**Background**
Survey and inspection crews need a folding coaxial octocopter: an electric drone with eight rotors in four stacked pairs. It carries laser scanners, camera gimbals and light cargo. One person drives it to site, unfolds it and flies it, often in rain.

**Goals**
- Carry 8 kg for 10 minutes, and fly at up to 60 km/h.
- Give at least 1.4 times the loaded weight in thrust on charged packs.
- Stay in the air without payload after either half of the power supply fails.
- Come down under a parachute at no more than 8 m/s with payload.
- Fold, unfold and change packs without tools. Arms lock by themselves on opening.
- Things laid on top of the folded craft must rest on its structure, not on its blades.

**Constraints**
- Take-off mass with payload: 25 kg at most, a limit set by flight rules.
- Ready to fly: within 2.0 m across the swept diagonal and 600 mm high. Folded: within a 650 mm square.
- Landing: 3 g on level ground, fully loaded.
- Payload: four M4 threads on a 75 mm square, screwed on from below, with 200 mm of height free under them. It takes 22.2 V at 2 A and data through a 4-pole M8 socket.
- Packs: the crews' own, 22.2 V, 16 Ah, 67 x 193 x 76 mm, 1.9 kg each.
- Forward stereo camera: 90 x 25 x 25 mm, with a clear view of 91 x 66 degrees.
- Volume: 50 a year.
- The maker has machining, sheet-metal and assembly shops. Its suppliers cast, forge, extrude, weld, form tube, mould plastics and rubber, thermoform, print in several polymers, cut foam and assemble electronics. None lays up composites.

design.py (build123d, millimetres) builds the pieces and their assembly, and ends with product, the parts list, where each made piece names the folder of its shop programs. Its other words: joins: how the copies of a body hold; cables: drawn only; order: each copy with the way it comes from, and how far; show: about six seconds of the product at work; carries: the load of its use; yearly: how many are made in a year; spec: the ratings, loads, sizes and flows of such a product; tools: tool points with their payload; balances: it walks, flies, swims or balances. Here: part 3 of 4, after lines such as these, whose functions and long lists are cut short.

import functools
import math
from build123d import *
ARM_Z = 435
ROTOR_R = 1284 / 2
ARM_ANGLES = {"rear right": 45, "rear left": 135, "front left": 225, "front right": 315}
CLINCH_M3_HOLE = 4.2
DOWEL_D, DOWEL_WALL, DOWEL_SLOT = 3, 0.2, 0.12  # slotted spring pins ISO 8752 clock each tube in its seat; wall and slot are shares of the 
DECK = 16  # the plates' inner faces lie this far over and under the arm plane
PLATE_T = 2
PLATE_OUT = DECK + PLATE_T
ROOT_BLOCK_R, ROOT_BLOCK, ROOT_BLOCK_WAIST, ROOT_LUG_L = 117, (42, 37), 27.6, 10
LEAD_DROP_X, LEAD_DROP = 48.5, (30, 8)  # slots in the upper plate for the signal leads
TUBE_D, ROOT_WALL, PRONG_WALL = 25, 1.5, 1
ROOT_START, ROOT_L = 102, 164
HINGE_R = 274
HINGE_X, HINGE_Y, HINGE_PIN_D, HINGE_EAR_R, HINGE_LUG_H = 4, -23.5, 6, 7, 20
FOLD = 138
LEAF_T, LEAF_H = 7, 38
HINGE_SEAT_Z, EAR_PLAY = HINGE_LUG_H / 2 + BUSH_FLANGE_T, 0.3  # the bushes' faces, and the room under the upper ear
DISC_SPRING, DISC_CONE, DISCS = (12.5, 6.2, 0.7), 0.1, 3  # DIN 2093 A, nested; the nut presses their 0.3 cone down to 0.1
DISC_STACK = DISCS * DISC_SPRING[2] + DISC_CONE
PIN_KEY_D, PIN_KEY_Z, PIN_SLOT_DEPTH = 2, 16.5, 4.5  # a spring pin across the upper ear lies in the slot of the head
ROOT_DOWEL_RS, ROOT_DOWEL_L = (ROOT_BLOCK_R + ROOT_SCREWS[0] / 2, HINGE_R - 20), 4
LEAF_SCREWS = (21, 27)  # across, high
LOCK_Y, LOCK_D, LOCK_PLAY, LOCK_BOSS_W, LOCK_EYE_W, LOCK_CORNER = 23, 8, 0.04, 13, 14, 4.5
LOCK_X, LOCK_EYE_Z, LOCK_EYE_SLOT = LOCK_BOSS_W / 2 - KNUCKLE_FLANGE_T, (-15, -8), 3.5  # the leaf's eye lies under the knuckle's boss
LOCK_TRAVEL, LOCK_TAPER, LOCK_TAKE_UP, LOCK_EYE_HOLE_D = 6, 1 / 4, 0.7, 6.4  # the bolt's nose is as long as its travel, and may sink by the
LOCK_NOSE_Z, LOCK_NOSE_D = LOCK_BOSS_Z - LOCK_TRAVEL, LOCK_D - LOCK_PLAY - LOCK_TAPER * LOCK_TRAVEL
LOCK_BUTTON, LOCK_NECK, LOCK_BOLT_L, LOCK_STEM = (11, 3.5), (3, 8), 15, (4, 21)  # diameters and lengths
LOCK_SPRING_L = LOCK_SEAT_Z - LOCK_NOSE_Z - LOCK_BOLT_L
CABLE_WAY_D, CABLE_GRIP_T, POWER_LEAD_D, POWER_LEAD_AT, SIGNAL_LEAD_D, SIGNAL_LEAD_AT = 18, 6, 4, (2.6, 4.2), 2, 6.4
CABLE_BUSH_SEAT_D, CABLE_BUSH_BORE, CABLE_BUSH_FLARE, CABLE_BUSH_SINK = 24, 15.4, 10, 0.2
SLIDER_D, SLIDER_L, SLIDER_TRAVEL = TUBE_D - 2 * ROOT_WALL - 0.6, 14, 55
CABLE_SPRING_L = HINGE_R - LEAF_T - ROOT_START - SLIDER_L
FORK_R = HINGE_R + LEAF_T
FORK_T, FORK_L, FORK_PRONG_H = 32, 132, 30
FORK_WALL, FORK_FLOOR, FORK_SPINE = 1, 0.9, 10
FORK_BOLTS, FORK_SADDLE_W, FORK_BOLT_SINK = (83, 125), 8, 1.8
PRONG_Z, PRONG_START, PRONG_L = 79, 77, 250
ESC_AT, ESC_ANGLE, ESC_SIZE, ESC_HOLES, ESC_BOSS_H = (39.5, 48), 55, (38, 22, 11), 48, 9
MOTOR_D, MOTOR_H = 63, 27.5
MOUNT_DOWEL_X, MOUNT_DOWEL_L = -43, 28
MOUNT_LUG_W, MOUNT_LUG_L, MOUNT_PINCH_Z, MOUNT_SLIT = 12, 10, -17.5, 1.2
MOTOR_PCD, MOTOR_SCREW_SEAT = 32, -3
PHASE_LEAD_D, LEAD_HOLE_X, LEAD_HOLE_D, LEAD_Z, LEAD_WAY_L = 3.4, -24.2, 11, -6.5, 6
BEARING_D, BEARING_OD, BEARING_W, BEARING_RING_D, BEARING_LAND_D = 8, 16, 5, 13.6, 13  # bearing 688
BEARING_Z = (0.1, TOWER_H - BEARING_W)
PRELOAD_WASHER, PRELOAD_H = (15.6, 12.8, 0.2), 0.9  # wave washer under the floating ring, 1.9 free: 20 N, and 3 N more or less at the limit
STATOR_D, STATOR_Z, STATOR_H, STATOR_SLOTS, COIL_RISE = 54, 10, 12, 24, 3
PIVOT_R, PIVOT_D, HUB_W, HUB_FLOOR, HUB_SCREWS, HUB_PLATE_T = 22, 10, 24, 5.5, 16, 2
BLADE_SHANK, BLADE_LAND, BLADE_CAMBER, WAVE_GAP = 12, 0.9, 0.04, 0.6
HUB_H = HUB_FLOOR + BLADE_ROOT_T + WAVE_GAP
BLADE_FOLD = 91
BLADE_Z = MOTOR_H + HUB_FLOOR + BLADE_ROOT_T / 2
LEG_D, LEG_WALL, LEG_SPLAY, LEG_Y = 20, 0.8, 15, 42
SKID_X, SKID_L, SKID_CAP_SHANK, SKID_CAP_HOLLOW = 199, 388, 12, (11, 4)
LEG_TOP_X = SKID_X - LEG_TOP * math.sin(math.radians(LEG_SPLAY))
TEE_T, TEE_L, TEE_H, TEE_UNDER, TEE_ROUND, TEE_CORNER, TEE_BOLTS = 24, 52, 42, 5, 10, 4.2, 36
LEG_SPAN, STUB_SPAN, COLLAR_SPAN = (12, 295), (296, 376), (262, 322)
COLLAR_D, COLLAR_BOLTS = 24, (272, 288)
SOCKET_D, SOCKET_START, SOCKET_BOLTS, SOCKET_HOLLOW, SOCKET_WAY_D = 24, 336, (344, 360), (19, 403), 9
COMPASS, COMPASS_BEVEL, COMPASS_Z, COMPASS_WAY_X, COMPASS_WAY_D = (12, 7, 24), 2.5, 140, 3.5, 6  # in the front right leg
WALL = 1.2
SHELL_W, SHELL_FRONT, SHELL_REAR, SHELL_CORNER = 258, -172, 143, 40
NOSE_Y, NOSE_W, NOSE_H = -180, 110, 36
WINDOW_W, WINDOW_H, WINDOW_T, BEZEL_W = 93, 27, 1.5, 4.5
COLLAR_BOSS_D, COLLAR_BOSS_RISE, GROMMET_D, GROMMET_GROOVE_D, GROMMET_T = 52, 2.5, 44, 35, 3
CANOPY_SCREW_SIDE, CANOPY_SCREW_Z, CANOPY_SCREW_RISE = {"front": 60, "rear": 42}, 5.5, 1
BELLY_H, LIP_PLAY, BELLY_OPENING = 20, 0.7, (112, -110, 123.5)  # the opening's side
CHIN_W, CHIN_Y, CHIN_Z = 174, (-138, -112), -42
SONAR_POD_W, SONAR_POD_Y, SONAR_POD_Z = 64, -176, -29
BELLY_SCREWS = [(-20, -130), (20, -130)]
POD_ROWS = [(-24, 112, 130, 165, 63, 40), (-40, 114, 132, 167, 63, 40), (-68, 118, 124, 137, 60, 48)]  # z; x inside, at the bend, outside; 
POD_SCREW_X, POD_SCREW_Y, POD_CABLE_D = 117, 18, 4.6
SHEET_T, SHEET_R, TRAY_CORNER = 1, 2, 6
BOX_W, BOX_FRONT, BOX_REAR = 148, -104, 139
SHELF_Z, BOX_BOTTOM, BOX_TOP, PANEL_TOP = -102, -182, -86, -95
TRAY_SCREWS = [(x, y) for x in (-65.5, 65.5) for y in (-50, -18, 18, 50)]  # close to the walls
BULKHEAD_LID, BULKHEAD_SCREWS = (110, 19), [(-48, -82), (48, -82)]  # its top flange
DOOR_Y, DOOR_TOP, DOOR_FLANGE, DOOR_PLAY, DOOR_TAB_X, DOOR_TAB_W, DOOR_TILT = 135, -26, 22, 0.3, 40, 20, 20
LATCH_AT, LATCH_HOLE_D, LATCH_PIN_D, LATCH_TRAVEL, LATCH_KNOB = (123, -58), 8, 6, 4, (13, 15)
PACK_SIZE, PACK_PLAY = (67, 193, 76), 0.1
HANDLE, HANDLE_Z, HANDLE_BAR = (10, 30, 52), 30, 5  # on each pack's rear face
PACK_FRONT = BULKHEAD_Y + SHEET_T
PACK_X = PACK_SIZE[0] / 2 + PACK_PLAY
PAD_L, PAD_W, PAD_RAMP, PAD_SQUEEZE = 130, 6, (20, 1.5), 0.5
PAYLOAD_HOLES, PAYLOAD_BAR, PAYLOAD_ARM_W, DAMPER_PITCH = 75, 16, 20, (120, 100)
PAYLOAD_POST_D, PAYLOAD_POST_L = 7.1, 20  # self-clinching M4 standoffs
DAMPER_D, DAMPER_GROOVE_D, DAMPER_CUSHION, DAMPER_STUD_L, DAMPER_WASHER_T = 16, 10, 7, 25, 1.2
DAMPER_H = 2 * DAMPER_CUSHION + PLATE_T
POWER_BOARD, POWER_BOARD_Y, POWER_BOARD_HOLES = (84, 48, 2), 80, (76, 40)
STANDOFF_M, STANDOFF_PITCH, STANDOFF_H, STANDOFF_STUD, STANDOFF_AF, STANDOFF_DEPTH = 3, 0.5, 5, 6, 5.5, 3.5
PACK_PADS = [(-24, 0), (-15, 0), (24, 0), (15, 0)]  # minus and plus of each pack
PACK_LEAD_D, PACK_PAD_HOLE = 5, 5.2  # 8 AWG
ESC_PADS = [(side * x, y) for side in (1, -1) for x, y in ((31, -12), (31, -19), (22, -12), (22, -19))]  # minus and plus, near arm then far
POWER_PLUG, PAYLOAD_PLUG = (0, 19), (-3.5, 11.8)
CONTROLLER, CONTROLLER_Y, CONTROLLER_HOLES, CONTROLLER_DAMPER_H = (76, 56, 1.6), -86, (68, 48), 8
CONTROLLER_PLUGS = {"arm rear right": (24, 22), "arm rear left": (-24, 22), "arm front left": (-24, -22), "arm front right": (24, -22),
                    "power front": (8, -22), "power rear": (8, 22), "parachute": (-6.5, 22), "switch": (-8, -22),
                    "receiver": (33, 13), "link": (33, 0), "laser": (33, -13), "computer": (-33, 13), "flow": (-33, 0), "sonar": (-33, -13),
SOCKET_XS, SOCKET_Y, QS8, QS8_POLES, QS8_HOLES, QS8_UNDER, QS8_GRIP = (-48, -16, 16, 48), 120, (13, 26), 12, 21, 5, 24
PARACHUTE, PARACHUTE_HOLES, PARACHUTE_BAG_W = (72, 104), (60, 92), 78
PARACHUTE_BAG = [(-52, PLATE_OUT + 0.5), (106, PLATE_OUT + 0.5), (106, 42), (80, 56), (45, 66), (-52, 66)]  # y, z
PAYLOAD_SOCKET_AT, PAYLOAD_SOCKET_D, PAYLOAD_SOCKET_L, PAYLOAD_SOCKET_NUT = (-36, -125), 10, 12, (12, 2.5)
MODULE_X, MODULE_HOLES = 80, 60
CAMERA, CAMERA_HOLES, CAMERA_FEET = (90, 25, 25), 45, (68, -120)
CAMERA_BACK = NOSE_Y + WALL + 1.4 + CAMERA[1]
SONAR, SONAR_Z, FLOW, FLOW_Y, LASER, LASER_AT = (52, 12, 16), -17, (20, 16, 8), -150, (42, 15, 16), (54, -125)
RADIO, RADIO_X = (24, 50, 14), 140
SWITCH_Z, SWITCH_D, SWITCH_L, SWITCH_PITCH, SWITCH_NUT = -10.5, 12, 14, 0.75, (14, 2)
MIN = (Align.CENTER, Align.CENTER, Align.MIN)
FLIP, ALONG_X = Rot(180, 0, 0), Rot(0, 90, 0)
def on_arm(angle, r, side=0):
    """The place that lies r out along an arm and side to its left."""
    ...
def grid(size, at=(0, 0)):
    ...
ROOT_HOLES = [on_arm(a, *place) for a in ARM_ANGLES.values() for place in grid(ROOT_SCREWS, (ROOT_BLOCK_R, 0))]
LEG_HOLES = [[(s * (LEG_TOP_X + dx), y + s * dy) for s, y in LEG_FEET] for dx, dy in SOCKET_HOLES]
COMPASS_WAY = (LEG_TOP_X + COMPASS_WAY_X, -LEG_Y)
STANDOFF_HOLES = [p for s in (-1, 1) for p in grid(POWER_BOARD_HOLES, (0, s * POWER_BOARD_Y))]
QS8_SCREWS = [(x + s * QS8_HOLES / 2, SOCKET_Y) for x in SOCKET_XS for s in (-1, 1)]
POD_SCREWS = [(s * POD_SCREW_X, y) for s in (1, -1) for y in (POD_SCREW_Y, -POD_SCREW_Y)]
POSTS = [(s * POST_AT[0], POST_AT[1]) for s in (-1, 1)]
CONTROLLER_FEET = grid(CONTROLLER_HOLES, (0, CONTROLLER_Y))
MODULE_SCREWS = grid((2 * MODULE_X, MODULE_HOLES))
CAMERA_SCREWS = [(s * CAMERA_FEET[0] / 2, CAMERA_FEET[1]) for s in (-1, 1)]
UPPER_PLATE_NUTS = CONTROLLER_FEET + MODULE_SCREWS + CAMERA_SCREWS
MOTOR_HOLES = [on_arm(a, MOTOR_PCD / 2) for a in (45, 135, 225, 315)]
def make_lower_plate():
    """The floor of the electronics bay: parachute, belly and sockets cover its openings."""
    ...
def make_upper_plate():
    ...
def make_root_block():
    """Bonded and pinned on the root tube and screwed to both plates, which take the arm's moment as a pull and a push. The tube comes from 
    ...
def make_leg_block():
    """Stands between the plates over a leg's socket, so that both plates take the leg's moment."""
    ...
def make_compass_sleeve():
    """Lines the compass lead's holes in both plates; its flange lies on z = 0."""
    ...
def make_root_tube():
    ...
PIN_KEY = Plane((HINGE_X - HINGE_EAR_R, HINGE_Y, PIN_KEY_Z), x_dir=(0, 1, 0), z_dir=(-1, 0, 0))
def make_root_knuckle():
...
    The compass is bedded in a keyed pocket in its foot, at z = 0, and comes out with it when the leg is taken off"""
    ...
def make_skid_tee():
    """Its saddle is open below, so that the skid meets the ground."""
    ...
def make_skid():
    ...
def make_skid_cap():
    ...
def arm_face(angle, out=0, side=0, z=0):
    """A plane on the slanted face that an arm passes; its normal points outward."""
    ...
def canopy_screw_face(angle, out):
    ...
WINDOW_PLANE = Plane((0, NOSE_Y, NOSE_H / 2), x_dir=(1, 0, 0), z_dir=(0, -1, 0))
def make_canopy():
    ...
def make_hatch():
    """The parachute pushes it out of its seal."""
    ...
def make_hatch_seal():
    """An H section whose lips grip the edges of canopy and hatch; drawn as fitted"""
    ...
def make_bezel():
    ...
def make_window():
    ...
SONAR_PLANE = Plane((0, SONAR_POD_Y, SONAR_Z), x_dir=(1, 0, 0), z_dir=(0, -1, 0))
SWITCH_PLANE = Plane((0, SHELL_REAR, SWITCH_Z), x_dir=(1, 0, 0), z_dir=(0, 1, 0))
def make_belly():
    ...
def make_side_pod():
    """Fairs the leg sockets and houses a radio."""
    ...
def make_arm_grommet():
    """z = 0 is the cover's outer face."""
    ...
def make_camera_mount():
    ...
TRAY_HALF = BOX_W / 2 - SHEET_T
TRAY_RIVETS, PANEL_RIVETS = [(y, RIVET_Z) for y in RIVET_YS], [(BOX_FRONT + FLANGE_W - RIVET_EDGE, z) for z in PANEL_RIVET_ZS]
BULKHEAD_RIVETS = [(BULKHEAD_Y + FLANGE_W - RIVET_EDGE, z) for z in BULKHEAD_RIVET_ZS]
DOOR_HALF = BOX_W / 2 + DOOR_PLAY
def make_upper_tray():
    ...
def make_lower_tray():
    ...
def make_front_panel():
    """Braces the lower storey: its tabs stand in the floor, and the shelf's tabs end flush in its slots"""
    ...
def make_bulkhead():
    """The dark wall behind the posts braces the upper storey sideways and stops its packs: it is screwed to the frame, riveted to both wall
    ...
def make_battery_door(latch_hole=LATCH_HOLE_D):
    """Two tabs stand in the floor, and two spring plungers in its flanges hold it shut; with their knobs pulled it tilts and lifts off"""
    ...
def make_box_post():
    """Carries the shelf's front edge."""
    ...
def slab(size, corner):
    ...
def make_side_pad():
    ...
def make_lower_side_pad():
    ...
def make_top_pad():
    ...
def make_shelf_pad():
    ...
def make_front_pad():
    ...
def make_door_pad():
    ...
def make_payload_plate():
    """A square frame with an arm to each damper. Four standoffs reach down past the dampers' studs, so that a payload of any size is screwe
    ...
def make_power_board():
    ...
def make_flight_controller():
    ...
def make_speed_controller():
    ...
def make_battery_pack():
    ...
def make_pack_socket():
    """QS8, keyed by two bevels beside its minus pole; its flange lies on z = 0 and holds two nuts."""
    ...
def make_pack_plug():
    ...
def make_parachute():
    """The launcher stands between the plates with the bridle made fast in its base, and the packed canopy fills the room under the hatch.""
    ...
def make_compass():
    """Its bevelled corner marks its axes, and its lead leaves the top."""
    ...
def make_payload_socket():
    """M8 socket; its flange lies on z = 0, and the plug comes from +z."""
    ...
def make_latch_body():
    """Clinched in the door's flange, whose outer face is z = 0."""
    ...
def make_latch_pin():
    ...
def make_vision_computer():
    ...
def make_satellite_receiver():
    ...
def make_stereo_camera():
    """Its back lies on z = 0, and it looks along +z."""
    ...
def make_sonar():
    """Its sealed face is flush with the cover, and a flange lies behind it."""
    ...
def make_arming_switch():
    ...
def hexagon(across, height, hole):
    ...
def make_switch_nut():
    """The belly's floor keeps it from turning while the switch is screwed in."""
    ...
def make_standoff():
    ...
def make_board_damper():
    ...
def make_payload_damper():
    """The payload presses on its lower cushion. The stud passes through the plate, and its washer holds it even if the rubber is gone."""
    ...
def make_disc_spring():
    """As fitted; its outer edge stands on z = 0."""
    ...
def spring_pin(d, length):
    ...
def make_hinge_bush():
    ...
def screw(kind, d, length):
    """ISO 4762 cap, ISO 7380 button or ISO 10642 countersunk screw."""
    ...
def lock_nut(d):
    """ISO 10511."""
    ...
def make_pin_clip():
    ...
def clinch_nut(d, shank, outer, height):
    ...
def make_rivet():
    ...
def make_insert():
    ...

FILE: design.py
def make_stud():
    with BuildPart() as stud:
        Cylinder(4 / 2, DAMPER_STUD_L, align=MIN)
    return stud.part


# ======== Places
BODY = Pos(0, 0, ARM_Z)
ARMS = [BODY * Rot(0, 0, angle) for angle in ARM_ANGLES.values()]
HINGES = [arm * Pos(HINGE_R, 0, 0) for arm in ARMS]
PINS = [hinge * Pos(HINGE_X, HINGE_Y, 0) for hinge in HINGES]
LOCKS = [hinge * Pos(LOCK_X, LOCK_Y, LOCK_NOSE_Z) for hinge in HINGES]
UNDER_EARS = [pin * FLIP * Pos(0, 0, LEAF_H / 2) for pin in PINS]
SLIDERS = [arm * Pos(ROOT_START, 0, 0) * Rot(90, 0, 0) * ALONG_X for arm in ARMS]
HALVES = [arm * Pos(FORK_R, 0, 0) * Rot(turn, 0, 0) for arm in ARMS for turn in (90, -90)]
ESCS = [half * Pos(*ESC_AT, FORK_FLOOR - FORK_T / 2) * Rot(0, 0, ESC_ANGLE) for half in HALVES]
# Each rotor: name, its arm's angle, 1 above or -1 below, and its hand (1 turns anticlockwise seen from above)
ROTORS = [(f"{name} {'upper' if level > 0 else 'lower'}", angle, level, level if angle in (135, 315) else -level) for name, angle in ARM_ANGLES.items() for level in (1, -1)]
MOTORS = [BODY * Rot(0, 0, angle) * Pos(ROTOR_R, 0, level * PRONG_Z) * Rot(90 + 90 * level, 0, 0) for _, angle, level, _ in ROTORS]
HEADINGS = [0 if level > 0 else 91 + hand for _, _, level, hand in ROTORS]  # where the blades stand, from the x axis
BELLS = [motor * Rot(0, 0, level * (angle - heading)) for motor, (_, angle, level, _), heading in zip(MOTORS, ROTORS, HEADINGS)]
HUBS = [bell * Pos(0, 0, MOTOR_H) for bell in BELLS]
BLADES = [(hand, bell * Rot(0, 0, turn) * Pos(PIVOT_R, 0, BLADE_Z) * Rot(90 + 90 * level, 0, 0)) for bell, (_, _, level, hand) in zip(BELLS, ROTORS) for turn in (0, 180)]
SIDES = [Rot(0, 0, turn) for turn in (0, 180)]
SKIDS = [side * Pos(SKID_X, 0, LEG_D / 2) * Rot(0, -LEG_SPLAY, 0) for side in SIDES]
LEGS = [skid * Pos(0, y, 0) for skid in SKIDS for y in (LEG_Y, -LEG_Y)]
SKID_CAPS = [skid * Rot(turn, 0, 0) * Pos(0, 0, SKID_L / 2) for skid in SKIDS for turn in (90, -90)]
LEG_BOLT_SPOTS = [((0, s * TEE_BOLTS / 2, 0), TEE_T) for s in (-1, 1)] + [((0, 0, z), COLLAR_D) for z in COLLAR_BOLTS] + [((0, 0, z), SOCKET_D) for z in SOCKET_BOLTS]
LEG_BOLTS = [(leg * Pos(spot) * ALONG_X, grip) for leg in LEGS for spot, grip in LEG_BOLT_SPOTS]
POWER_BOARDS = [BODY * side * Pos(0, POWER_BOARD_Y, STANDOFF_H - DECK) for side in SIDES]
CONTROLLER_AT = BODY * Pos(0, CONTROLLER_Y, PLATE_OUT + CONTROLLER_DAMPER_H)
PACK_SOCKETS = [BODY * Pos(x, SOCKET_Y, -DECK) for x in SOCKET_XS]
PACKS = [BODY * Pos(s * PACK_X, PACK_FRONT, z + SHEET_T) for z in (SHELF_Z, BOX_BOTTOM) for s in (-1, 1)]
PAYLOAD_Z = BOX_BOTTOM - DAMPER_CUSHION - PLATE_T
PAYLOAD_SOCKET = BODY * Pos(*PAYLOAD_SOCKET_AT, CHIN_Z) * FLIP


def at_level(points, z, turn=Rot(0, 0, 0)):
    return [BODY * Pos(x, y, z) * turn for x, y in points]


def on_walls(places, x):
    """Places on both side walls of the box, with z pointing outward."""
    return [BODY * Pos(s * x, y, z) * Rot(0, s * 90, 0) for s in (-1, 1) for y, z in places]


RIVETS = on_walls(BULKHEAD_RIVETS, TRAY_HALF) + on_walls(TRAY_RIVETS + PANEL_RIVETS, BOX_W / 2)
LATCHES = on_walls([LATCH_AT], DOOR_HALF)
STAND_PAD = Rot(0, 0, 90) * Rot(-90, 0, 0) * Pos(0, 0, -PAD_W / 2)  # along y, and standing toward -z
SIDE_PADS, LOWER_SIDE_PADS = ([p * STAND_PAD for p in on_walls([(0, z + SHEET_T + PACK_SIZE[2] / 2)], x)] for x, z in ((TRAY_HALF - SHEET_T, SHELF_Z), (TRAY_HALF, BOX_BOTTOM)))
TOP_PADS, SHELF_PADS = (at_level([(-x, 0), (x, 0)], z, STAND_PAD) for x, z in ((44, -PLATE_OUT), (58, SHELF_Z)))


# ======== Wiring
def spot(place, x=0, y=0, z=0):
    return (place * Pos(x, y, z)).position


def way(place, x=0, y=0, z=1):
    return [round(v, 5) for v in spot(place, x, y, z) - spot(place)]


def listed(point):
    return [round(v, 3) for v in point]


def lead(d, colour, stations):
    """A cable through stations (body, point), bent round each corner at just over three diameters; a station that has a heading too is passed as it stands."""
    points = [station[1] for station in stations]
    headings = [(b - a).normalized() for a, b in zip(points, points[1:])]
    through = [[stations[0][0], listed(points[0]), listed(headings[0])]]
    for (body, point, *given), before, after in zip(stations[1:], headings, headings[1:]):
        reach = 3.1 * d * math.tan(math.radians(before.get_angle(after)) / 2)
        for place, heading in [(point, *given)] if given else ((point - before * reach, before), (point + after * reach, after)):
            if (place - Vector(through[-1][1])).length > 0.5 and (place - points[-1]).length > 0.5:
                through.append([body, listed(place), listed(heading)])
    body, point, *given = stations[-1]
    return {"d": d, "finish": f"{colour} rubber", "through": through + [[body, listed(point), listed(given[0] if given else headings[-1])]]}


def beside(points, side):
    """The line that runs side to the left of the points, seen from above."""
    lefts = [Vector(a[1] - b[1], b[0] - a[0]).normalized() for a, b in zip(points, points[1:])]
    return [tuple(Vector(point) + (a + b) * side / (1 + a.dot(b))) for point, a, b in zip(points, lefts[:1] + lefts, lefts + lefts[-1:])]


def in_frame(*points):
    return [("frame", spot(BODY, *p)) for p in points]


def through_arm(k, side, z):
    """Straight from the root block through the slider's grip, the root tube and the hinge to the grip in the fork's spine."""
    name = list(ARM_ANGLES)[k]
    return [(body, spot(ARMS[k], r, side, z)) for body, r in ((f"slider {name}", ROOT_START), ("frame", HINGE_R - LEAF_T), (f"arm {name}", FORK_R + 2))]


def from_controller(plug, drop, height=42, shift=0):
    """Up from a plug of the flight controller, back beside the parachute, and down through a slot in the upper plate."""
    x, y = CONTROLLER_PLUGS[plug][0] + shift, CONTROLLER_PLUGS[plug][1] + CONTROLLER_Y
    start = [(x, y, PLATE_OUT + CONTROLLER_DAMPER_H + CONTROLLER[2]), (x, y, height)]
    return in_frame(*start, (drop[0], min(y, -64), height), (*drop, height), (*drop, 0)) if drop else in_frame(*start)


# Between the plates each lead lies in a loose bight, which has more to give than the slider's travel. As for the rear right arm, from its root inward:
BIGHT_START = 88
NEAR_BIGHT, FAR_BIGHT, SIGNAL_BIGHT = [(79, 28), (61, 9), (43, 26), (43, 45)], [(70, 28), (110, 14), (110, -14), (70, -28), (52, -52)], [(70, 34), (108, 22), (108, 6)]


def arm_leads():
    leads, board_top, (wide, high) = [], STANDOFF_H - DECK + POWER_BOARD[2], POWER_LEAD_AT
    for i, (_, angle, level, _) in enumerate(ROTORS):
        k, esc, motor = i // 2, ESCS[i], MOTORS[i]
        name = list(ARM_ANGLES)[k]
        body, right, rear = f"arm {name}", 1 if "right" in name else -1, 1 if "rear" in name else -1
        near = rear == -level  # the front board feeds the upper rotors, the rear board the lower ones
        bight = [on_arm(45, ROOT_START), on_arm(45, BIGHT_START), *(NEAR_BIGHT if near else FAR_BIGHT)]
        height = 4 if near else 8
        heights = [high * level] * 5 + [height] if near else [high * level] * 4 + [height * level] * 2 + [height]
        for (x, y), colour, left in zip(ESC_PADS[:2] if near else ESC_PADS[2:4], ("black", "red"), (-1, 1) if near else (1, -1)):
            x, y, side = right * x, -level * (POWER_BOARD_Y + y), -left * right * rear * level
            slack = [(right * u, rear * v, z) for (u, v, _), z in zip(beside(bight, left * wide), heights)][:0:-1]
            in_fork = [(body, spot(HALVES[i], 18, high, -wide * side)), (body, spot(esc, -ESC_SIZE[0] / 2, -7.5, 5.5 - 2.2 * side))]
            leads.append(lead(POWER_LEAD_D, colour, in_frame((x, y, board_top), (x, y, height), *slack) + through_arm(k, wide * side * level, high * level) + in_fork))
        drop = (right * (LEAD_DROP_X + 1.5 * level), rear * (6 + 1.5 * level))
        slack = in_frame(*[(right * (x + 1.5 * level), rear * (y + 1.5 * level), 0) for x, y in reversed(SIGNAL_BIGHT)]) + [("frame", spot(ARMS[k], BIGHT_START, SIGNAL_LEAD_AT * level))]
        in_fork = [(body, spot(HALVES[i], 20, 0, -SIGNAL_LEAD_AT)), (body, spot(esc, -ESC_SIZE[0] / 2 - 9, 7.5, 6)), (body, spot(esc, -ESC_SIZE[0] / 2, 7.5, 6))]
        leads.append(lead(SIGNAL_LEAD_D, "white", from_controller(body, drop, 42 + level, 1.2 * level) + slack + through_arm(k, SIGNAL_LEAD_AT * level, 0) + in_fork))
        for phase, colour in zip((-1, 0, 1), ("blue", "yellow", "black")):
            y = (PHASE_LEAD_D + 0.05) * phase
            run = [spot(esc, ESC_SIZE[0] / 2, -7.5, 5.5 - y), spot(HALVES[i], PRONG_START - 12, PRONG_Z - LEAD_Z, -y),
                   spot(motor, LEAD_HOLE_X, -y, LEAD_Z), spot(motor, LEAD_HOLE_X, -y, STATOR_Z - COIL_RISE)]
            leads.append(lead(PHASE_LEAD_D, colour, [(body, point) for point in run]))
    return leads


def pack_leads():
    leads, board_top, rear = [], STANDOFF_H - DECK + POWER_BOARD[2], PACK_FRONT + PACK_SIZE[1]
    for x in SOCKET_XS:
        right, inner = math.copysign(1, x), abs(x) < 30
        for (pad_x, pad_y), colour, pole in zip(PACK_PADS[2:], ("black", "red"), (1, -1)):
            pole_y, low = SOCKET_Y + pole * QS8_POLES / 2, (-76 if inner else -130) - 4 * pole
            leads.append(lead(PACK_LEAD_D, colour, in_frame((x, rear, low - 3), (x, pole_y, low), (x, pole_y, -DECK - QS8_UNDER - QS8_GRIP))))
            y, height = (POWER_BOARD_Y + pad_y) * (1 if inner else -1), 10 if inner else 12
            lane = [] if inner else [(right * (41 + 2.3 * pole), lane_y, height) for lane_y in (88, -64)]
            leads.append(lead(PACK_LEAD_D, colour, in_frame((x, pole_y, 10 - DECK), (x, pole_y, height), *lane, (right * pad_x, y, height), (right * pad_x, y, board_top))))
    return leads

def sensor_leads():
    board_top, plug_y = STANDOFF_H - DECK + POWER_BOARD[2], POWER_BOARD_Y + POWER_PLUG[1]
    radio_z, radio_x, near, far = POD_ROWS[0][0] - WALL - RADIO[2] / 2, RADIO_X - RADIO[0] / 2, LEAD_DROP_X - 1.5, LEAD_DROP_X + 1.5
    down_leg = [("frame", spot(LEGS[1], x, y, z)) for x, y, z in ((2, 0, SOCKET_HOLLOW[1]), (0, 5, SOCKET_BOLTS[1] + 12), (0, 5, COLLAR_SPAN[0]), (0, 0, COMPASS_Z + 2 * COMPASS[2]), (0, 0, COMPASS_Z + COMPASS[2]))]
    (socket_x, socket_y), feed = PAYLOAD_SOCKET_AT, (-PAYLOAD_PLUG[0], -POWER_BOARD_Y - PAYLOAD_PLUG[1])
    runs = [
        (2.5, from_controller("power front", (near, -11.5), 46) + in_frame((44, -40, 0), (44, -plug_y, 0), (0, -plug_y, 0), (0, -plug_y, board_top))),
        (2.5, from_controller("power rear", (near, 11.5), 49) + in_frame((44, 40, 0), (44, plug_y, 0), (0, plug_y, 0), (0, plug_y, board_top))),
        (2.5, from_controller("link", (far, 0), 38) + in_frame((POD_SCREW_X, 0, 0), (POD_SCREW_X, 0, radio_z), (radio_x, 0, radio_z))),
        (2, from_controller("laser", (far, -11.5), 35) + in_frame((47, -40, 0), (47, -70, 0), (42, -119.5, 0), (42, -119.5, CHIN_Z + WALL + LASER[2]))),
        (2, from_controller("flow", (-far, -11.5), 38) + in_frame((-47, -40, 0), (-47, -108, 0), (0, FLOW_Y, 0), (0, FLOW_Y, SONAR_POD_Z + WALL + FLOW[2]))),
        (2, from_controller("sonar", (-near, -11.5), 46) + in_frame((-44, -40, 0), (-44, -108, 0), (-16, -150, -13), (-16, SONAR_POD_Y + SONAR[1], -13))),
        (2, from_controller("switch", (-near, 11.5), 49) + in_frame((-44, 40, 0), (-44, 103, 0), (0, 107, 2), (0, 122, SWITCH_Z), (0, SHELL_REAR - SWITCH_L, SWITCH_Z))),
        (2, from_controller("parachute", None, 44) + in_frame((CONTROLLER_PLUGS["parachute"][0], PARACHUTE_BAG[0][0], 44))),
        (2.5, from_controller("receiver", None, 37) + in_frame((MODULE_X - 15, -60, 30), (MODULE_X - 15, -20, 25))),
        (2, from_controller("compass", None, 45) + in_frame((*COMPASS_WAY, 40), (*COMPASS_WAY, -PLATE_OUT)) + down_leg),
        (2.5, from_controller("computer", None, 37) + in_frame((8 - MODULE_X, -60, 30), (8 - MODULE_X, -25, 27))),
        (2.5, in_frame((-MODULE_X, 0, PLATE_OUT), *[(x, y, -10) for x, y in ((-MODULE_X, 0), (-50, -72), (-50, -100), (socket_x - 1.5, -112))], (socket_x - 1.5, socket_y, CHIN_Z + PAYLOAD_SOCKET_L))),
        (3, in_frame((*feed, board_top), (*feed, 6), (socket_x + 1.5, -110, 6), (socket_x + 1.5, socket_y, CHIN_Z + PAYLOAD_SOCKET_L))),
        (3.5, in_frame((0, CAMERA_BACK, 22), (0, -137, 22), (-22, -124, 33), (-52, -116, 33), (-MODULE_X - 12, -60, 27), (-MODULE_X - 12, -25, 27))),
        (2.5, in_frame((-MODULE_X - 28, 0, 26), (-POD_SCREW_X, 0, 26), (-POD_SCREW_X, 0, radio_z), (-radio_x, 0, radio_z))),
    ]
    return [lead(d, "dark grey", run) for d, run in runs]


if __name__ == "__main__":
    cap, button = functools.partial(screw, "cap", 3), functools.partial(screw, "button")
    root_block, leg_block, root_tube, knuckle, leaf, pin, lock = make_root_block(), make_leg_block(), make_root_tube(), make_root_knuckle(), make_hinge_leaf(), make_hinge_pin(), make_lock_pin()
    fork_half, prong, mount, grommet, bush, clip, esc = make_fork_half(), make_prong_tube(), make_motor_mount(), make_arm_grommet(), make_hinge_bush(), make_pin_clip(), make_speed_controller()
    cable_bush, cable_grip, slider, cable_spring, lock_spring, bearing_spacer = make_cable_bush(), make_cable_grip(), make_cable_slider(), make_cable_spring(), make_lock_spring(), make_bearing_spacer()
    disc_spring, root_dowel, mount_dowel, latch_body, latch_pin = make_disc_spring(), spring_pin(DOWEL_D, ROOT_DOWEL_L), spring_pin(DOWEL_D, MOUNT_DOWEL_L), make_latch_body(), make_latch_pin()
    hinge_key, liner, preload_washer, payload_post = spring_pin(PIN_KEY_D, 2 * HINGE_EAR_R), make_prong_liner(), make_preload_washer(), washer(PAYLOAD_POST_D, 4, PAYLOAD_POST_L)
    lower_side_pad, top_pad, shelf_pad, door_pad, damper_washer = make_lower_side_pad(), make_top_pad(), make_shelf_pad(), make_door_pad(), washer(DAMPER_D, 4.3, DAMPER_WASHER_T)
    base, bell, shaft, stator, ring, inner_ring, outer_ring = make_motor_base(), make_motor_bell(), make_motor_shaft(), make_stator(), make_magnet_ring(), make_bearing_inner(), make_bearing_outer()
    hub, hub_plate, blade_ccw, blade_cw, wave_washer, washer_m5 = make_propeller_hub(), make_hub_plate(), make_blade_ccw(), make_blade_cw(), washer(20, PIVOT_D + 0.5, WAVE_GAP + 0.2), washer(10, 5.3, 1)
    socket, stub, collar, leg_tube, tee, skid, skid_cap = make_leg_socket(), make_leg_stub(), make_leg_collar(), make_leg_tube(), make_skid_tee(), make_skid(), make_skid_cap()
    pod, post, side_pad, pack, rivet, stud, payload_damper = make_side_pod(), make_box_post(), make_side_pad(), make_battery_pack(), make_rivet(), make_stud(), make_payload_damper()
    power_board, standoff, board_damper, pack_socket, pack_plug = make_power_board(), make_standoff(), make_board_damper(), make_pack_socket(), make_pack_plug()
    nut, nut_m4, nut_m5, insert, sheet_nut, radio = lock_nut(3), lock_nut(4), lock_nut(5), make_insert(), clinch_nut(3, CLINCH_M3_HOLE, 6.3, 1.5), slab(RADIO, 2)
    cap_8, cap_12, cap_20, cap_45 = (cap(length) for length in (8, 12, 20, 45))
    button_5, button_6, button_8, button_10, button_30 = (button(3, length) for length in (5, 6, 8, 10, 30))
    cap_m4_45, button_m4_8, button_m5_8, countersunk = screw("cap", 4, 45), button(4, 8), button(5, 8), screw("countersunk", 4, 16)
    CANOPY_SCREWS = [BODY * canopy_screw_face(a, 0).location for a in ARM_ANGLES.values()]
    assembly = Compound(children=[
        BODY * Pos(0, 0, -PLATE_OUT) * make_lower_plate(),  # Lower plate-1
        BODY * Pos(0, 0, DECK) * make_upper_plate(),  # Upper plate-1
        *[place * sheet_nut for place in at_level(STANDOFF_HOLES, -PLATE_OUT, FLIP) + at_level(UPPER_PLATE_NUTS, DECK, FLIP)],  # Plate nut
        *[arm * Pos(ROOT_BLOCK_R, 0, 0) * root_block for arm in ARMS],  # Root block
        *[place * button_m4_8 for place in at_level(ROOT_HOLES, -PLATE_OUT, FLIP) + at_level(ROOT_HOLES, PLATE_OUT)],  # Root screw
        *[BODY * side * Pos(LEG_TOP_X, y, -DECK) * leg_block for side in SIDES for y in (LEG_Y, -LEG_Y)],  # Leg block
        *[place * cap_m4_45 for place in at_level(LEG_HOLES[0], PLATE_OUT)],  # Inboard socket bolt
        *[place * cap_45 for place in at_level(LEG_HOLES[1] + LEG_HOLES[2], PLATE_OUT)],  # Socket bolt
        *[arm * Pos(ROOT_START, 0, 0) * ALONG_X * root_tube for arm in ARMS],  # Root tube
        *[BODY * arm_face(a, COLLAR_BOSS_RISE).location * grommet for a in ARM_ANGLES.values()],  # Arm grommet
        *[hinge * knuckle for hinge in HINGES],  # Root knuckle
        *[arm * Pos(r, 0, ROOT_WALL - TUBE_D / 2) * root_dowel for arm in ARMS for r in ROOT_DOWEL_RS],  # Root dowel
        *[place * Rot(turn, 0, 0) * Pos(0, 0, HINGE_LUG_H / 2) * bush for place in PINS for turn in (0, 180)],  # Hinge bush
        *[hinge * Rot(0, turn, 0) * Pos(0, 0, CABLE_BUSH_SINK) * cable_bush for hinge in HINGES for turn in (-90, 90)],  # Cable bush
        *[place * Pos(0, 0, CABLE_BUSH_SINK - LEAF_T) * cable_bush for place in SLIDERS],  # Cable bush
        *[hinge * leaf for hinge in HINGES],  # Hinge leaf
        *[hinge * Rot(90, 0, 0) * ALONG_X * Pos(0, 0, LEAF_T + FORK_SPINE - CABLE_GRIP_T) * cable_grip for hinge in HINGES],  # Cable grip
        *[place * cable_grip for place in SLIDERS],  # Cable grip
        *[place * slider for place in SLIDERS],  # Cable slider
        *[place * Pos(0, 0, SLIDER_L) * cable_spring for place in SLIDERS],  # Cable spring
        *[hinge * Pos(0, y, z) * Rot(0, -90, 0) * countersunk for hinge in HINGES for y, z in grid(LEAF_SCREWS)],  # Leaf screw
        *[place * Pos(0, 0, HINGE_SEAT_Z) * pin for place in PINS],  # Hinge pin
        *[hinge * PIN_KEY.location * hinge_key for hinge in HINGES],  # Hinge key
        *[place * Pos(0, 0, k * DISC_SPRING[2]) * disc_spring for place in UNDER_EARS for k in range(DISCS)],  # Hinge spring
        *[place * Pos(0, 0, DISC_STACK) * washer_m5 for place in UNDER_EARS],  # Hinge washer
        *[place * Pos(0, 0, DISC_STACK + 1) * nut_m5 for place in UNDER_EARS],  # Hinge nut
        *[place * Pos(0, 0, LOCK_CLIP_Z) * Rot(0, 0, -90) * clip for place in LOCKS],  # Pin clip
        *[place * lock for place in LOCKS],  # Lock pin
        *[place * Pos(0, 0, LOCK_BOLT_L) * lock_spring for place in LOCKS],  # Lock spring
        *[half * fork_half for half in HALVES],  # Fork half
        *[half * Pos(x, PRONG_Z, FORK_BOLT_SINK - FORK_T / 2) * FLIP * button_30 for half in HALVES for x in FORK_BOLTS],  # Fork bolt
        *[place * esc for place in ESCS],  # Speed controller
        *[place * Pos(s * ESC_HOLES / 2, 0, ESC_SIZE[2]) * button_6 for place in ESCS for s in (-1, 1)],  # Speed controller screw
        *[arm * Pos(FORK_R + PRONG_START, 0, s * PRONG_Z) * Rot(90, 0, 0) * ALONG_X * prong for arm in ARMS for s in (1, -1)],  # Prong tube
        *[half * Pos(PRONG_START, PRONG_Z, 0) * ALONG_X * liner for half in HALVES],  # Prong liner
        *[motor * mount for motor in MOTORS],  # Motor mount
        *[motor * Pos(MOUNT_PINCH_X, MOUNT_LUG_W / 2, MOUNT_PINCH_Z) * Rot(-90, 0, 0) * cap_12 for motor in MOTORS],  # Pinch screw
        *[motor * Pos(MOUNT_DOWEL_X, MOUNT_DOWEL_L / 2, 0) * Rot(-90, 0, 0) * mount_dowel for motor in MOTORS],  # Mount dowel
        *[motor * base for motor in MOTORS],  # Motor base
        *[motor * Pos(x, y, MOTOR_SCREW_SEAT) * FLIP * cap_8 for motor in MOTORS for x, y in MOTOR_HOLES],  # Motor screw
        *[motor * stator for motor in MOTORS],  # Stator
        *[motor * Pos(0, 0, z) * outer_ring for motor in MOTORS for z in BEARING_Z],  # Bearing outer ring
        *[motor * Pos(0, 0, z) * inner_ring for motor in MOTORS for z in BEARING_Z],  # Bearing inner ring
        *[motor * Pos(0, 0, BEARING_Z[0] + BEARING_W) * bearing_spacer for motor in MOTORS],  # Bearing spacer
        *[motor * Pos(0, 0, BEARING_Z[1] - PRELOAD_H) * preload_washer for motor in MOTORS],  # Preload washer
        *[place * bell for place in BELLS],  # Motor bell
        *[place * ring for place in BELLS],  # Magnet ring
        *[place * shaft for place in BELLS],  # Motor shaft
        *[place * Pos(0, 0, BEARING_Z[0] - 1) * washer_m5 for place in BELLS],  # Shaft washer
        *[place * Pos(0, 0, BEARING_Z[0] - 1) * FLIP * button_m5_8 for place in BELLS],  # Shaft screw
        *[place * hub for place in HUBS],  # Propeller hub
        *[place * blade_ccw for hand, place in BLADES if hand > 0],  # Blade CCW
        *[place * blade_cw for hand, place in BLADES if hand < 0],  # Blade CW
        *[place * Pos(s * PIVOT_R, 0, HUB_H) * FLIP * wave_washer for place in HUBS for s in (1, -1)],  # Blade washer
        *[place * Pos(0, 0, HUB_H) * hub_plate for place in HUBS],  # Hub plate
        *[place * Pos(0, s * HUB_SCREWS / 2, HUB_H + HUB_PLATE_T) * cap_20 for place in HUBS for s in (1, -1)],  # Hub screw
        *[place * Pos(s * PIVOT_R, 0, HUB_H + HUB_PLATE_T) * button_8 for place in HUBS for s in (1, -1)],  # Pivot screw
        *[leg * Pos(0, 0, SOCKET_START) * socket for leg in LEGS],  # Leg socket
        *[leg * Pos(0, 0, STUB_SPAN[0]) * stub for leg in LEGS],  # Leg stub
        *[leg * Pos(0, 0, COLLAR_SPAN[0]) * collar for leg in LEGS],  # Leg collar
        *[leg * Pos(0, 0, LEG_SPAN[0]) * leg_tube for leg in LEGS],  # Leg tube
        LEGS[1] * Pos(0, 0, COMPASS_Z) * make_compass(),  # Compass-1
        LEGS[1] * Pos(0, 0, COMPASS_Z) * make_compass_carrier(),  # Compass carrier-1
        BODY * Pos(*COMPASS_WAY, PLATE_OUT) * make_compass_sleeve(),  # Compass sleeve-1
        *[leg * tee for leg in LEGS],  # Skid tee
        *[place * Rot(90, 0, 0) * Pos(0, 0, -SKID_L / 2) * skid for place in SKIDS],  # Skid
        *[place * skid_cap for place in SKID_CAPS],  # Skid cap
        *[place * Pos(0, 0, grip / 2) * button_30 for place, grip in LEG_BOLTS],  # Leg bolt
        *[place * FLIP * Pos(0, 0, grip / 2) * nut for place, grip in LEG_BOLTS],  # Leg nut
        BODY * make_canopy(),  # Canopy-1
        BODY * make_hatch(),  # Hatch-1
        BODY * make_hatch_seal(),  # Hatch seal-1
        BODY * WINDOW_PLANE.location * make_bezel(),  # Bezel-1
        BODY * WINDOW_PLANE.location * Pos(0, 0, -WINDOW_T) * make_window(),  # Nose window-1
        BODY * make_belly(),  # Belly-1
        *[place * Pos(0, 0, CANOPY_SCREW_RISE) * button_8 for place in CANOPY_SCREWS],  # Canopy screw
        *[BODY * side * pod for side in SIDES],  # Side pod
        *[place * Pos(0, 0, -WALL - LIP_PLAY) * insert for place in CANOPY_SCREWS],  # Insert
        *[place * insert for place in at_level(BELLY_SCREWS, -PLATE_OUT) + at_level(POD_SCREWS, -BELLY_H)],  # Insert
        *[place * button_8 for place in at_level(BELLY_SCREWS, -DECK)],  # Belly screw
        *[place * button_10 for place in at_level(POD_SCREWS, -DECK)],  # Pod screw
        BODY * make_upper_tray(),  # Upper tray-1
        BODY * make_lower_tray(),  # Lower tray-1
        BODY * make_front_panel(),  # Front panel-1
        BODY * make_bulkhead(),  # Bulkhead-1
        BODY * make_battery_door(),  # Battery door-1
        *[place * rivet for place in RIVETS],  # Rivet
        *[place * sheet_nut for place in at_level(TRAY_SCREWS + BULKHEAD_SCREWS, -PLATE_OUT - SHEET_T, FLIP)],  # Tray nut
        *[place * button_5 for place in at_level(TRAY_SCREWS + BULKHEAD_SCREWS, -DECK)],  # Tray screw
        *[place * latch_body for place in LATCHES],  # Door latch
        *[place * latch_pin for place in LATCHES],  # Door latch pin
        *[place * post for place in at_level(POSTS, SHELF_Z + SHEET_T)],  # Box post
        *[place * button_8 for place in at_level(POSTS, SHELF_Z, FLIP) + at_level(POSTS, -DECK)],  # Post screw
        *[place * side_pad for place in SIDE_PADS],  # Side pad
        *[place * lower_side_pad for place in LOWER_SIDE_PADS],  # Lower side pad
        *[place * top_pad for place in TOP_PADS],  # Top pad
        *[place * shelf_pad for place in SHELF_PADS],  # Shelf pad
        BODY * Pos(0, BOX_FRONT + SHEET_T, BOX_BOTTOM + 42) * Rot(-90, 0, 0) * make_front_pad(),  # Front pad-1
        *[BODY * Pos(s * PACK_X, DOOR_Y, (SHELF_Z + BOX_BOTTOM) / 2 + SHEET_T + HANDLE_Z) * Rot(90, 0, 0) * door_pad for s in (-1, 1)],  # Door pad
        *[place * pack for place in PACKS],  # Battery pack
        *[place * stud for place in at_level(grid(DAMPER_PITCH), BOX_BOTTOM + SHEET_T, FLIP)],  # Damper stud
        *[place * payload_damper for place in at_level(grid(DAMPER_PITCH), BOX_BOTTOM - DAMPER_H)],  # Payload damper
        BODY * Pos(0, 0, PAYLOAD_Z) * make_payload_plate(),  # Payload plate-1
        *[place * payload_post for place in at_level(grid((PAYLOAD_HOLES, PAYLOAD_HOLES)), PAYLOAD_Z + PLATE_T, FLIP)],  # Payload standoff
        *[place * damper_washer for place in at_level(grid(DAMPER_PITCH), BOX_BOTTOM - DAMPER_H, FLIP)],  # Payload washer
        *[place * nut_m4 for place in at_level(grid(DAMPER_PITCH), BOX_BOTTOM - DAMPER_H - DAMPER_WASHER_T, FLIP)],  # Payload nut
        PAYLOAD_SOCKET * make_payload_socket(),  # Payload socket-1
        PAYLOAD_SOCKET * FLIP * Pos(0, 0, WALL) * hexagon(*PAYLOAD_SOCKET_NUT, PAYLOAD_SOCKET_D),  # Payload socket nut-1
        *[place * standoff for place in at_level(STANDOFF_HOLES, -DECK)],  # Standoff
        *[place * power_board for place in POWER_BOARDS],  # Power board
        *[place * button_5 for place in at_level(STANDOFF_HOLES, STANDOFF_H - DECK + POWER_BOARD[2])],  # Power board screw
        *[place * pack_socket for place in PACK_SOCKETS],  # Pack socket
        *[place * button_5 for place in at_level(QS8_SCREWS, -PLATE_OUT, FLIP)],  # Pack socket screw
        *[place * Pos(0, 0, -QS8_UNDER) * pack_plug for place in PACK_SOCKETS],  # Pack plug
        BODY * make_parachute(),  # Parachute-1
        *[place * button_m4_8 for place in at_level(grid(PARACHUTE_HOLES), -PLATE_OUT, FLIP)],  # Parachute screw
        *[place * board_damper for place in at_level(CONTROLLER_FEET, PLATE_OUT)],  # Board damper
        CONTROLLER_AT * make_flight_controller(),  # Flight controller-1
        *[place * button_5 for place in at_level(CONTROLLER_FEET, PLATE_OUT + CONTROLLER_DAMPER_H + CONTROLLER[2])],  # Controller screw
        BODY * Pos(-MODULE_X, 0, PLATE_OUT) * make_vision_computer(),  # Vision computer-1
        BODY * Pos(MODULE_X, 0, PLATE_OUT) * make_satellite_receiver(),  # Satellite receiver-1
        *[place * button_8 for place in at_level(MODULE_SCREWS, PLATE_OUT + 3)],  # Module screw
        BODY * make_camera_mount(),  # Camera mount-1
        *[place * button_8 for place in at_level(CAMERA_SCREWS, PLATE_OUT + 4)],  # Camera mount screw
        BODY * Pos(0, CAMERA_BACK, NOSE_H / 2) * Rot(90, 0, 0) * make_stereo_camera(),  # Stereo camera-1
        *[BODY * Pos(s * CAMERA_HOLES / 2, CAMERA_BACK + 3, NOSE_H / 2) * Rot(-90, 0, 0) * button_6 for s in (-1, 1)],  # Camera screw
        BODY * SONAR_PLANE.location * make_sonar(),  # Sonar-1
        BODY * Pos(0, FLOW_Y, SONAR_POD_Z + WALL) * slab(FLOW, 1),  # Flow sensor-1
        BODY * Pos(*LASER_AT, CHIN_Z + WALL) * slab(LASER, 3),  # Laser rangefinder-1
        BODY * Pos(RADIO_X, 0, POD_ROWS[0][0] - WALL - RADIO[2]) * radio,  # Link radio-1
        BODY * Pos(-RADIO_X, 0, POD_ROWS[0][0] - WALL - RADIO[2]) * radio,  # Video sender-1
        BODY * SWITCH_PLANE.location * make_arming_switch(),  # Arming switch-1
        BODY * SWITCH_PLANE.location * Pos(0, 0, -WALL) * FLIP * make_switch_nut(),  # Switch nut-1
    ])


# ======== Product
def copy(name, index=0):
    return f"{name}-{index + 1}"


def copies(name, count, batch=0):
    """The names of the batch-th set of count copies."""
    return [copy(name, batch * count + k) for k in range(count)]


def blade_copies(i):
    hand = ROTORS[i][3]
    return copies("Blade CCW" if hand > 0 else "Blade CW", 2, [rotor[3] for rotor in ROTORS[:i]].count(hand))


def thread(d, start, end, male=False):
    return {"male": male, "d": d, "pitch": {3: 0.5, 4: 0.7, 5: 0.8, PAYLOAD_SOCKET_D: 0.75, SWITCH_D: SWITCH_PITCH}[d], "from": list(start), "to": list(end)}


def made(folder, material, finish, **more):
    return {"folder": folder, "material": material, "finish": finish, **more}


def unit(name, material, finish, grams, **more):
    return {"bought": name, "material": material, "finish": finish, "grams": grams, **more}


def fastener(name):
    """Steel, cap screws of class 12.9, plated black with zinc-nickel against rain. A screw that has no lock nut is set with thread locker, but for those of the canopy."""
    return {"bought": name, "finish": "blackened steel"}


def put(names, direction=None, travel=None, **more):
    return {"put": names if isinstance(names, list) else [names], **({"from": list(direction), "travel": travel} if direction else {}), **more}


UP, DOWN, FORE, AFT = (0, 0, 1), (0, 0, -1), (0, -1, 0), (0, 1, 0)
AL_6061, AL_7075, AL_5052 = "aluminium 6061-T6", "aluminium 7075-T6", "aluminium 5052-H32"
GRAPHITE, SLATE, CHARCOAL = "#4b4c50 paint", "#45464a paint", "#2b2c2e paint"
OUTRUNNER = "frameless outrunner motor set 54 x 12, 330 KV, 22.2 V 1000 W, 24 slots in 0.2 mm laminations, 28 magnets N38SH"
PLUNGER = "self-clinching spring plunger for 1 mm sheet, hole 8, pin 6, travel 4, knob 13, 4 to 10 N"
M8_SOCKET = "sealed M8 panel socket with its nut, 4 poles, 30 V 3 A"

def bodies_and_joints():
    bodies, joints, stops, drives, springs, couples = {"frame": ["Lower plate-1"]}, [], [], [], [], []
    for k, name in enumerate(ARM_ANGLES):
        lock, slider, neighbour = f"lock {name}", f"slider {name}", list(ARM_ANGLES)[k - 1]
        bodies[lock], bodies[slider] = [copy("Lock pin", k), copy("Pin clip", k)], [copy("Cable slider", k), copy("Cable grip", 4 + k)]
        bodies[f"arm {name}"] = [copy(n, k) for n in ("Hinge leaf", "Cable grip", "Hinge pin", "Hinge key", "Hinge washer", "Hinge nut")] + [copy("Cable bush", 2 * k + 1)] + [c for n, count in (
            ("Hinge spring", DISCS), ("Leaf screw", 4), ("Fork half", 2), ("Fork bolt", 4), ("Speed controller", 2), ("Speed controller screw", 4), ("Prong tube", 2), ("Prong liner", 2), ("Motor mount", 2),
            ("Pinch screw", 2), ("Mount dowel", 2), ("Motor base", 2), ("Motor screw", 8), ("Stator", 2), ("Bearing outer ring", 4), ("Preload washer", 2)) for c in copies(n, count, k)]
        joints.append({"name": lock, "type": "slide", "on": "frame", "moves": lock, "at": listed(spot(LOCKS[k])), "axis": list(UP), "range": [0, LOCK_TRAVEL]})
        stops += [{"joint": lock, "at": at, "between": [copy("Lock pin", k), copy(n, k)]} for at, n in ((0, "Hinge leaf"), (LOCK_TRAVEL, "Root knuckle"))]
        springs.append({"copy": copy("Lock spring", k), "from": [lock, listed(spot(LOCKS[k], z=LOCK_BOLT_L))], "to": ["frame", listed(spot(LOCKS[k], z=LOCK_BOLT_L + LOCK_SPRING_L))]})
        # An arm folds behind its neighbour, so all four are swung in together; the hinge's friction keeps it folded
        joints.append({"name": f"fold {name}", "type": "hinge", "on": "frame", "moves": f"arm {name}", "at": listed(spot(PINS[k])), "axis": list(DOWN), "range": [0, FOLD],
                       "holds_by": [copy("Lock pin", k), copy("Hinge leaf", k)],
                       "after": {lock: LOCK_TRAVEL, f"lock {neighbour}": LOCK_TRAVEL, **parked(2 * k), **parked(2 * k + 1), f"fold {neighbour}": 75}})
        stops += [{"joint": f"fold {name}", "at": at, "between": [copy("Hinge leaf", k), copy("Root knuckle", k)]} for at in (0, FOLD)]
        joints.append({"name": slider, "type": "slide", "on": "frame", "moves": slider, "at": listed(spot(SLIDERS[k])), "axis": way(SLIDERS[k]), "range": [0, SLIDER_TRAVEL]})
        couples.append({"follows": slider, "drive": f"fold {name}", "ratio": SLIDER_TRAVEL / FOLD, "cable": True})
        springs.append({"copy": copy("Cable spring", k), "from": [slider, listed(spot(SLIDERS[k], z=SLIDER_L))], "to": ["frame", listed(spot(SLIDERS[k], z=SLIDER_L + CABLE_SPRING_L))]})
    latches = ["door latch left", "door latch right"]
    bodies["door"] = ["Battery door-1", *copies("Door pad", 2), *copies("Door latch", 2)]
    joints.append({"name": "door", "type": "hinge", "on": "frame", "moves": "door", "at": listed(spot(BODY, 0, DOOR_Y + SHEET_T, BOX_BOTTOM + SHEET_T)), "axis": [-1, 0, 0], "range": [0, DOOR_TILT],
                   "holds_by": ["Door latch pin-1", "Upper tray-1"], "after": dict.fromkeys(latches, LATCH_TRAVEL)})
    stops.append({"joint": "door", "at": DOOR_TILT, "between": ["Battery door-1", "Lower tray-1"]})
    for s, latch in enumerate(latches):
        bodies[latch] = [copy("Door latch pin", s)]
        joints.append({"name": latch, "type": "slide", "on": "door", "moves": latch, "at": listed(spot(LATCHES[s])), "axis": way(LATCHES[s]), "range": [0, LATCH_TRAVEL]})
    for i, (name, _, _, hand) in enumerate(ROTORS):
        bodies[f"rotor {name}"] = [copy(n, i) for n in ("Motor bell", "Magnet ring", "Motor shaft", "Bearing spacer", "Shaft washer", "Shaft screw", "Propeller hub", "Hub plate")] + [
            c for n in ("Bearing inner ring", "Blade washer", "Hub screw", "Pivot screw") for c in copies(n, 2, i)]
        joints.append({"name": f"rotor {name}", "type": "hinge", "on": f"arm {name.rpartition(' ')[0]}", "moves": f"rotor {name}", "at": listed(spot(HUBS[i])), "axis": [0, 0, hand]})
        # 330 KV gives 0.029 N m an ampere: 0.9 N m and 31 A in loaded hover, 1.5 N m at 52 A, which is 960 W at the shaft. It runs to 6,500 rpm; in still air the propeller takes the peak torque at 6,100
        # At the rated 35 A it loses 90 W; vents, bell and mount shed 2 W a kelvin, so that the windings stand about 60 K over the air
        drives.append({"joint": f"rotor {name}", "by": [copy("Stator", i), copy("Magnet ring", i)], "rated": 1.0, "peak": 1.5, "speed": 6500 * 6, "brake": False})
        for j, blade_copy in enumerate(blade_copies(i)):
            joint = f"blade {name} {j + 1}"
            bodies[joint] = [blade_copy]
            joints.append({"name": joint, "type": "hinge", "on": f"rotor {name}", "moves": joint, "at": listed(spot(BLADES[2 * i + j][1])), "axis": list(UP), "range": [-BLADE_FOLD, BLADE_FOLD],
                           "holds_by": [copy("Blade washer", 2 * i + j), blade_copy]})
            stops += [{"joint": joint, "at": at, "between": [blade_copy, copy("Propeller hub", i)]} for at in (-BLADE_FOLD, BLADE_FOLD)]
    return {"bodies": bodies, "joints": joints, "stops": stops, "drives": drives, "springs": springs, "couples": couples}


def parked(i, turns=0):
    """A rotor set square to its arm, with both blades folded toward the fork."""
    name, angle, _, hand = ROTORS[i]
    turn = hand * (angle + 90 - HEADINGS[i]) % 360
    return {f"rotor {name}": turn + 360 * turns, f"blade {name} 1": 90, f"blade {name} 2": -90}


def joins():
    pairs = lambda a, b, count, how, each=1: [[copy(a, k), copy(b, k // each), how] for k in range(count)]
    return [
        *pairs("Root block", "Root tube", 4, "glue"), *pairs("Root knuckle", "Root tube", 4, "glue"), *pairs("Arm grommet", "Root tube", 4, "press"),
        *pairs("Hinge bush", "Root knuckle", 8, "press", 2), *[[copy("Cable bush", i), copy("Hinge leaf" if i % 2 else "Root knuckle", i // 2), "glue"] for i in range(8)],
        *[[copy("Cable bush", 8 + k), copy("Root block", k), "glue"] for k in range(4)], ["Compass sleeve-1", "Upper plate-1", "glue"],
        *[[copy("Root dowel", i), copy("Root knuckle" if i % 2 else "Root block", i // 2), "press"] for i in range(8)], *pairs("Mount dowel", "Motor mount", 8, "press"),
        *pairs("Hinge key", "Hinge leaf", 4, "press"),
        *[[copy("Cable grip", k), copy("Fork half", 2 * k), "glue"] for k in range(4)], *[[copy("Cable grip", 4 + k), copy("Cable slider", k), "press"] for k in range(4)],
        # both prongs are bonded in one half of a fork; the other half is a cover
        *[[copy("Prong tube", i), copy("Fork half", i - i % 2), "glue"] for i in range(8)], *pairs("Motor mount", "Prong tube", 8, "clamp"),
        *pairs("Stator", "Motor base", 8, "glue"), *pairs("Magnet ring", "Motor bell", 8, "glue"), *pairs("Motor shaft", "Motor bell", 8, "press"),
        *[[copy("Bearing outer ring", 2 * i), copy("Motor base", i), "press"] for i in range(8)],
        *pairs("Leg collar", "Leg stub", 4, "glue"), *pairs("Leg tube", "Skid tee", 4, "glue"), *pairs("Skid cap", "Skid", 4, "press", 2), ["Compass-1", "Compass carrier-1", "glue"],
        # the knurled inserts are melted in with a hot tip
        *[[c, "Belly-1", "press"] for c in copies("Insert", 6)], *[[copy("Insert", 6 + k), copy("Side pod", k // 2), "press"] for k in range(4)],
        ["Bezel-1", "Canopy-1", "glue"], ["Nose window-1", "Bezel-1", "glue"],
        # nuts, studs, standoffs and plungers clinch themselves into the sheet
        *[[c, "Lower plate-1" if k < 8 else "Upper plate-1", "press"] for k, c in enumerate(copies("Plate nut", 18))],
        *[[c, "Upper tray-1" if k < 8 else "Bulkhead-1", "press"] for k, c in enumerate(copies("Tray nut", 10))],
        *pairs("Damper stud", "Lower tray", 4, "press", 4), *pairs("Payload standoff", "Payload plate", 4, "press", 4),
        *pairs("Door latch", "Battery door", 2, "press", 2), ["Front pad-1", "Front panel-1", "glue"],
        *[join for pad, seat in (("Side pad", "Upper tray"), ("Lower side pad", "Lower tray"), ("Top pad", "Lower plate"), ("Shelf pad", "Upper tray"), ("Door pad", "Battery door"))
          for join in pairs(pad, seat, 2, "glue", 2)],
        *pairs("Pack plug", "Pack socket", 4, "press"),  # held by their sprung contacts, and pulled by hand
        # the sensors are bedded in silicone and the radios on foam tape, and can be peeled off
        *[[c, "Belly-1", "glue"] for c in ("Sonar-1", "Flow sensor-1", "Laser rangefinder-1")], ["Link radio-1", "Side pod-1", "glue"], ["Video sender-1", "Side pod-2", "glue"],
    ]


def drive_steps(i):
    """Each bell is balanced with its ring and shaft. The blades are paired on a moment scale, and the finished rotor is trimmed to 2 g mm:
    that leaves 0.5 N of unbalance in hover, too little to fatigue a prong at any of its resonances."""
    out, back = way(MOTORS[i]), way(MOTORS[i], z=-1)
    bearing = lambda j: [copy("Bearing outer ring", 2 * i + j), copy("Bearing inner ring", 2 * i + j)]
    return [
        {"group": f"bell {i + 1}", "steps": [put(copy("Motor bell", i)), put(copy("Motor shaft", i), out, 35), put(copy("Magnet ring", i), back, 30)]},
        {"group": f"drive {i + 1}", "steps": [
            put(copy("Motor base", i)), put(bearing(0), back, 15), put(copy("Bearing spacer", i), out, 25), put(copy("Preload washer", i), out, 15), put(bearing(1), out, 15),
            put(copy("Stator", i), out, 25), put(f"@bell {i + 1}", out, 35),
            put(copy("Shaft washer", i), back, 10), put(copy("Shaft screw", i), back, 20), put(copy("Motor mount", i), back, 30), put(copies("Motor screw", 4, i), back, 35),
            put(copy("Propeller hub", i), out, 15), put(blade_copies(i), out, 25), put(copies("Blade washer", 2, i), out, 20), put(copy("Hub plate", i), out, 20),
            put(copies("Hub screw", 2, i) + copies("Pivot screw", 2, i), out, 30)]}]


def arm_steps(k):
    half = lambda i: [put(copy("Fork half", i)), put(copy("Speed controller", i), way(HALVES[i]), 25), put(copies("Speed controller screw", 2, i), way(HALVES[i]), 20)]
    a, b, inward = 2 * k, 2 * k + 1, way(ARMS[k], -1, 0, 0)
    return [
        *[{"group": f"prong {i + 1}", "steps": [put(copy("Prong tube", i)), put(copy("Prong liner", i), inward, PRONG_L + 10)]} for i in (a, b)],
        {"group": f"fork cover {k + 1}", "steps": half(b)},
        {"group": f"fork {k + 1}", "steps": [
            *half(a), *[put(name, way(HALVES[a]), 30) for name in (f"@prong {a + 1}", f"@prong {b + 1}", copy("Cable grip", k))], put(f"@fork cover {k + 1}", way(HALVES[a]), 30),
            *[put(copies("Fork bolt", 2, i), way(HALVES[i], z=-1), 40) for i in (a, b)], put(copy("Hinge leaf", k), inward, 20), put(copies("Leaf screw", 4, k) + [copy("Cable bush", b)], inward, 30)]},
        {"group": f"slider {k + 1}", "steps": [put(copy("Cable slider", k)), put(copy("Cable grip", 4 + k), inward, 15)]},
        {"group": f"root {k + 1}", "steps": [
            put(copy("Root knuckle", k)), put(copy("Hinge bush", a), UP, 20), put(copy("Hinge bush", b), DOWN, 20), put(copy("Cable bush", a), way(ARMS[k], 1, 0, 0), 25),
            put(copy("Root tube", k), inward, 70), put(copy("Arm grommet", k), inward, 80), put(copy("Cable spring", k), inward, 170), put(f"@slider {k + 1}", inward, 25),
            put(copy("Root block", k), inward, 50), put(copy("Cable bush", 8 + k), inward, 15), put(copies("Root dowel", 2, k), DOWN, 15)]}]


def gear_steps(s):
    legs, up, out = (2 * s, 2 * s + 1), way(SKIDS[s]), way(SKIDS[s], 1, 0, 0)
    bolts = lambda name, pair: [copy(name, 6 * leg + 2 * pair + j) for leg in legs for j in (0, 1)]
    bolted = lambda pair: [put(bolts("Leg bolt", pair), out, 45), put(bolts("Leg nut", pair), [-v for v in out], 10)]
    ends = [way(SKIDS[s], 0, y, 0) for y in (1, -1)]
    return [{"group": f"gear {s + 1}", "steps": [
        put(copy("Skid", s)), *[put(copy("Skid tee", leg), end, 200) for leg, end in zip(legs, ends)], *bolted(0),
        *[put(copy("Skid cap", 2 * s + j), way(SKID_CAPS[2 * s + j]), 25) for j in (0, 1)],
        put(copies("Leg tube", 2, s), up, 40), *([put("@compass", up, 170)] if s == 0 else []), put(copies("Leg collar", 2, s), up, 45), *bolted(1),
        put(copies("Leg stub", 2, s), up, 35), put(copies("Leg socket", 2, s), up, 50), *bolted(2)]}]
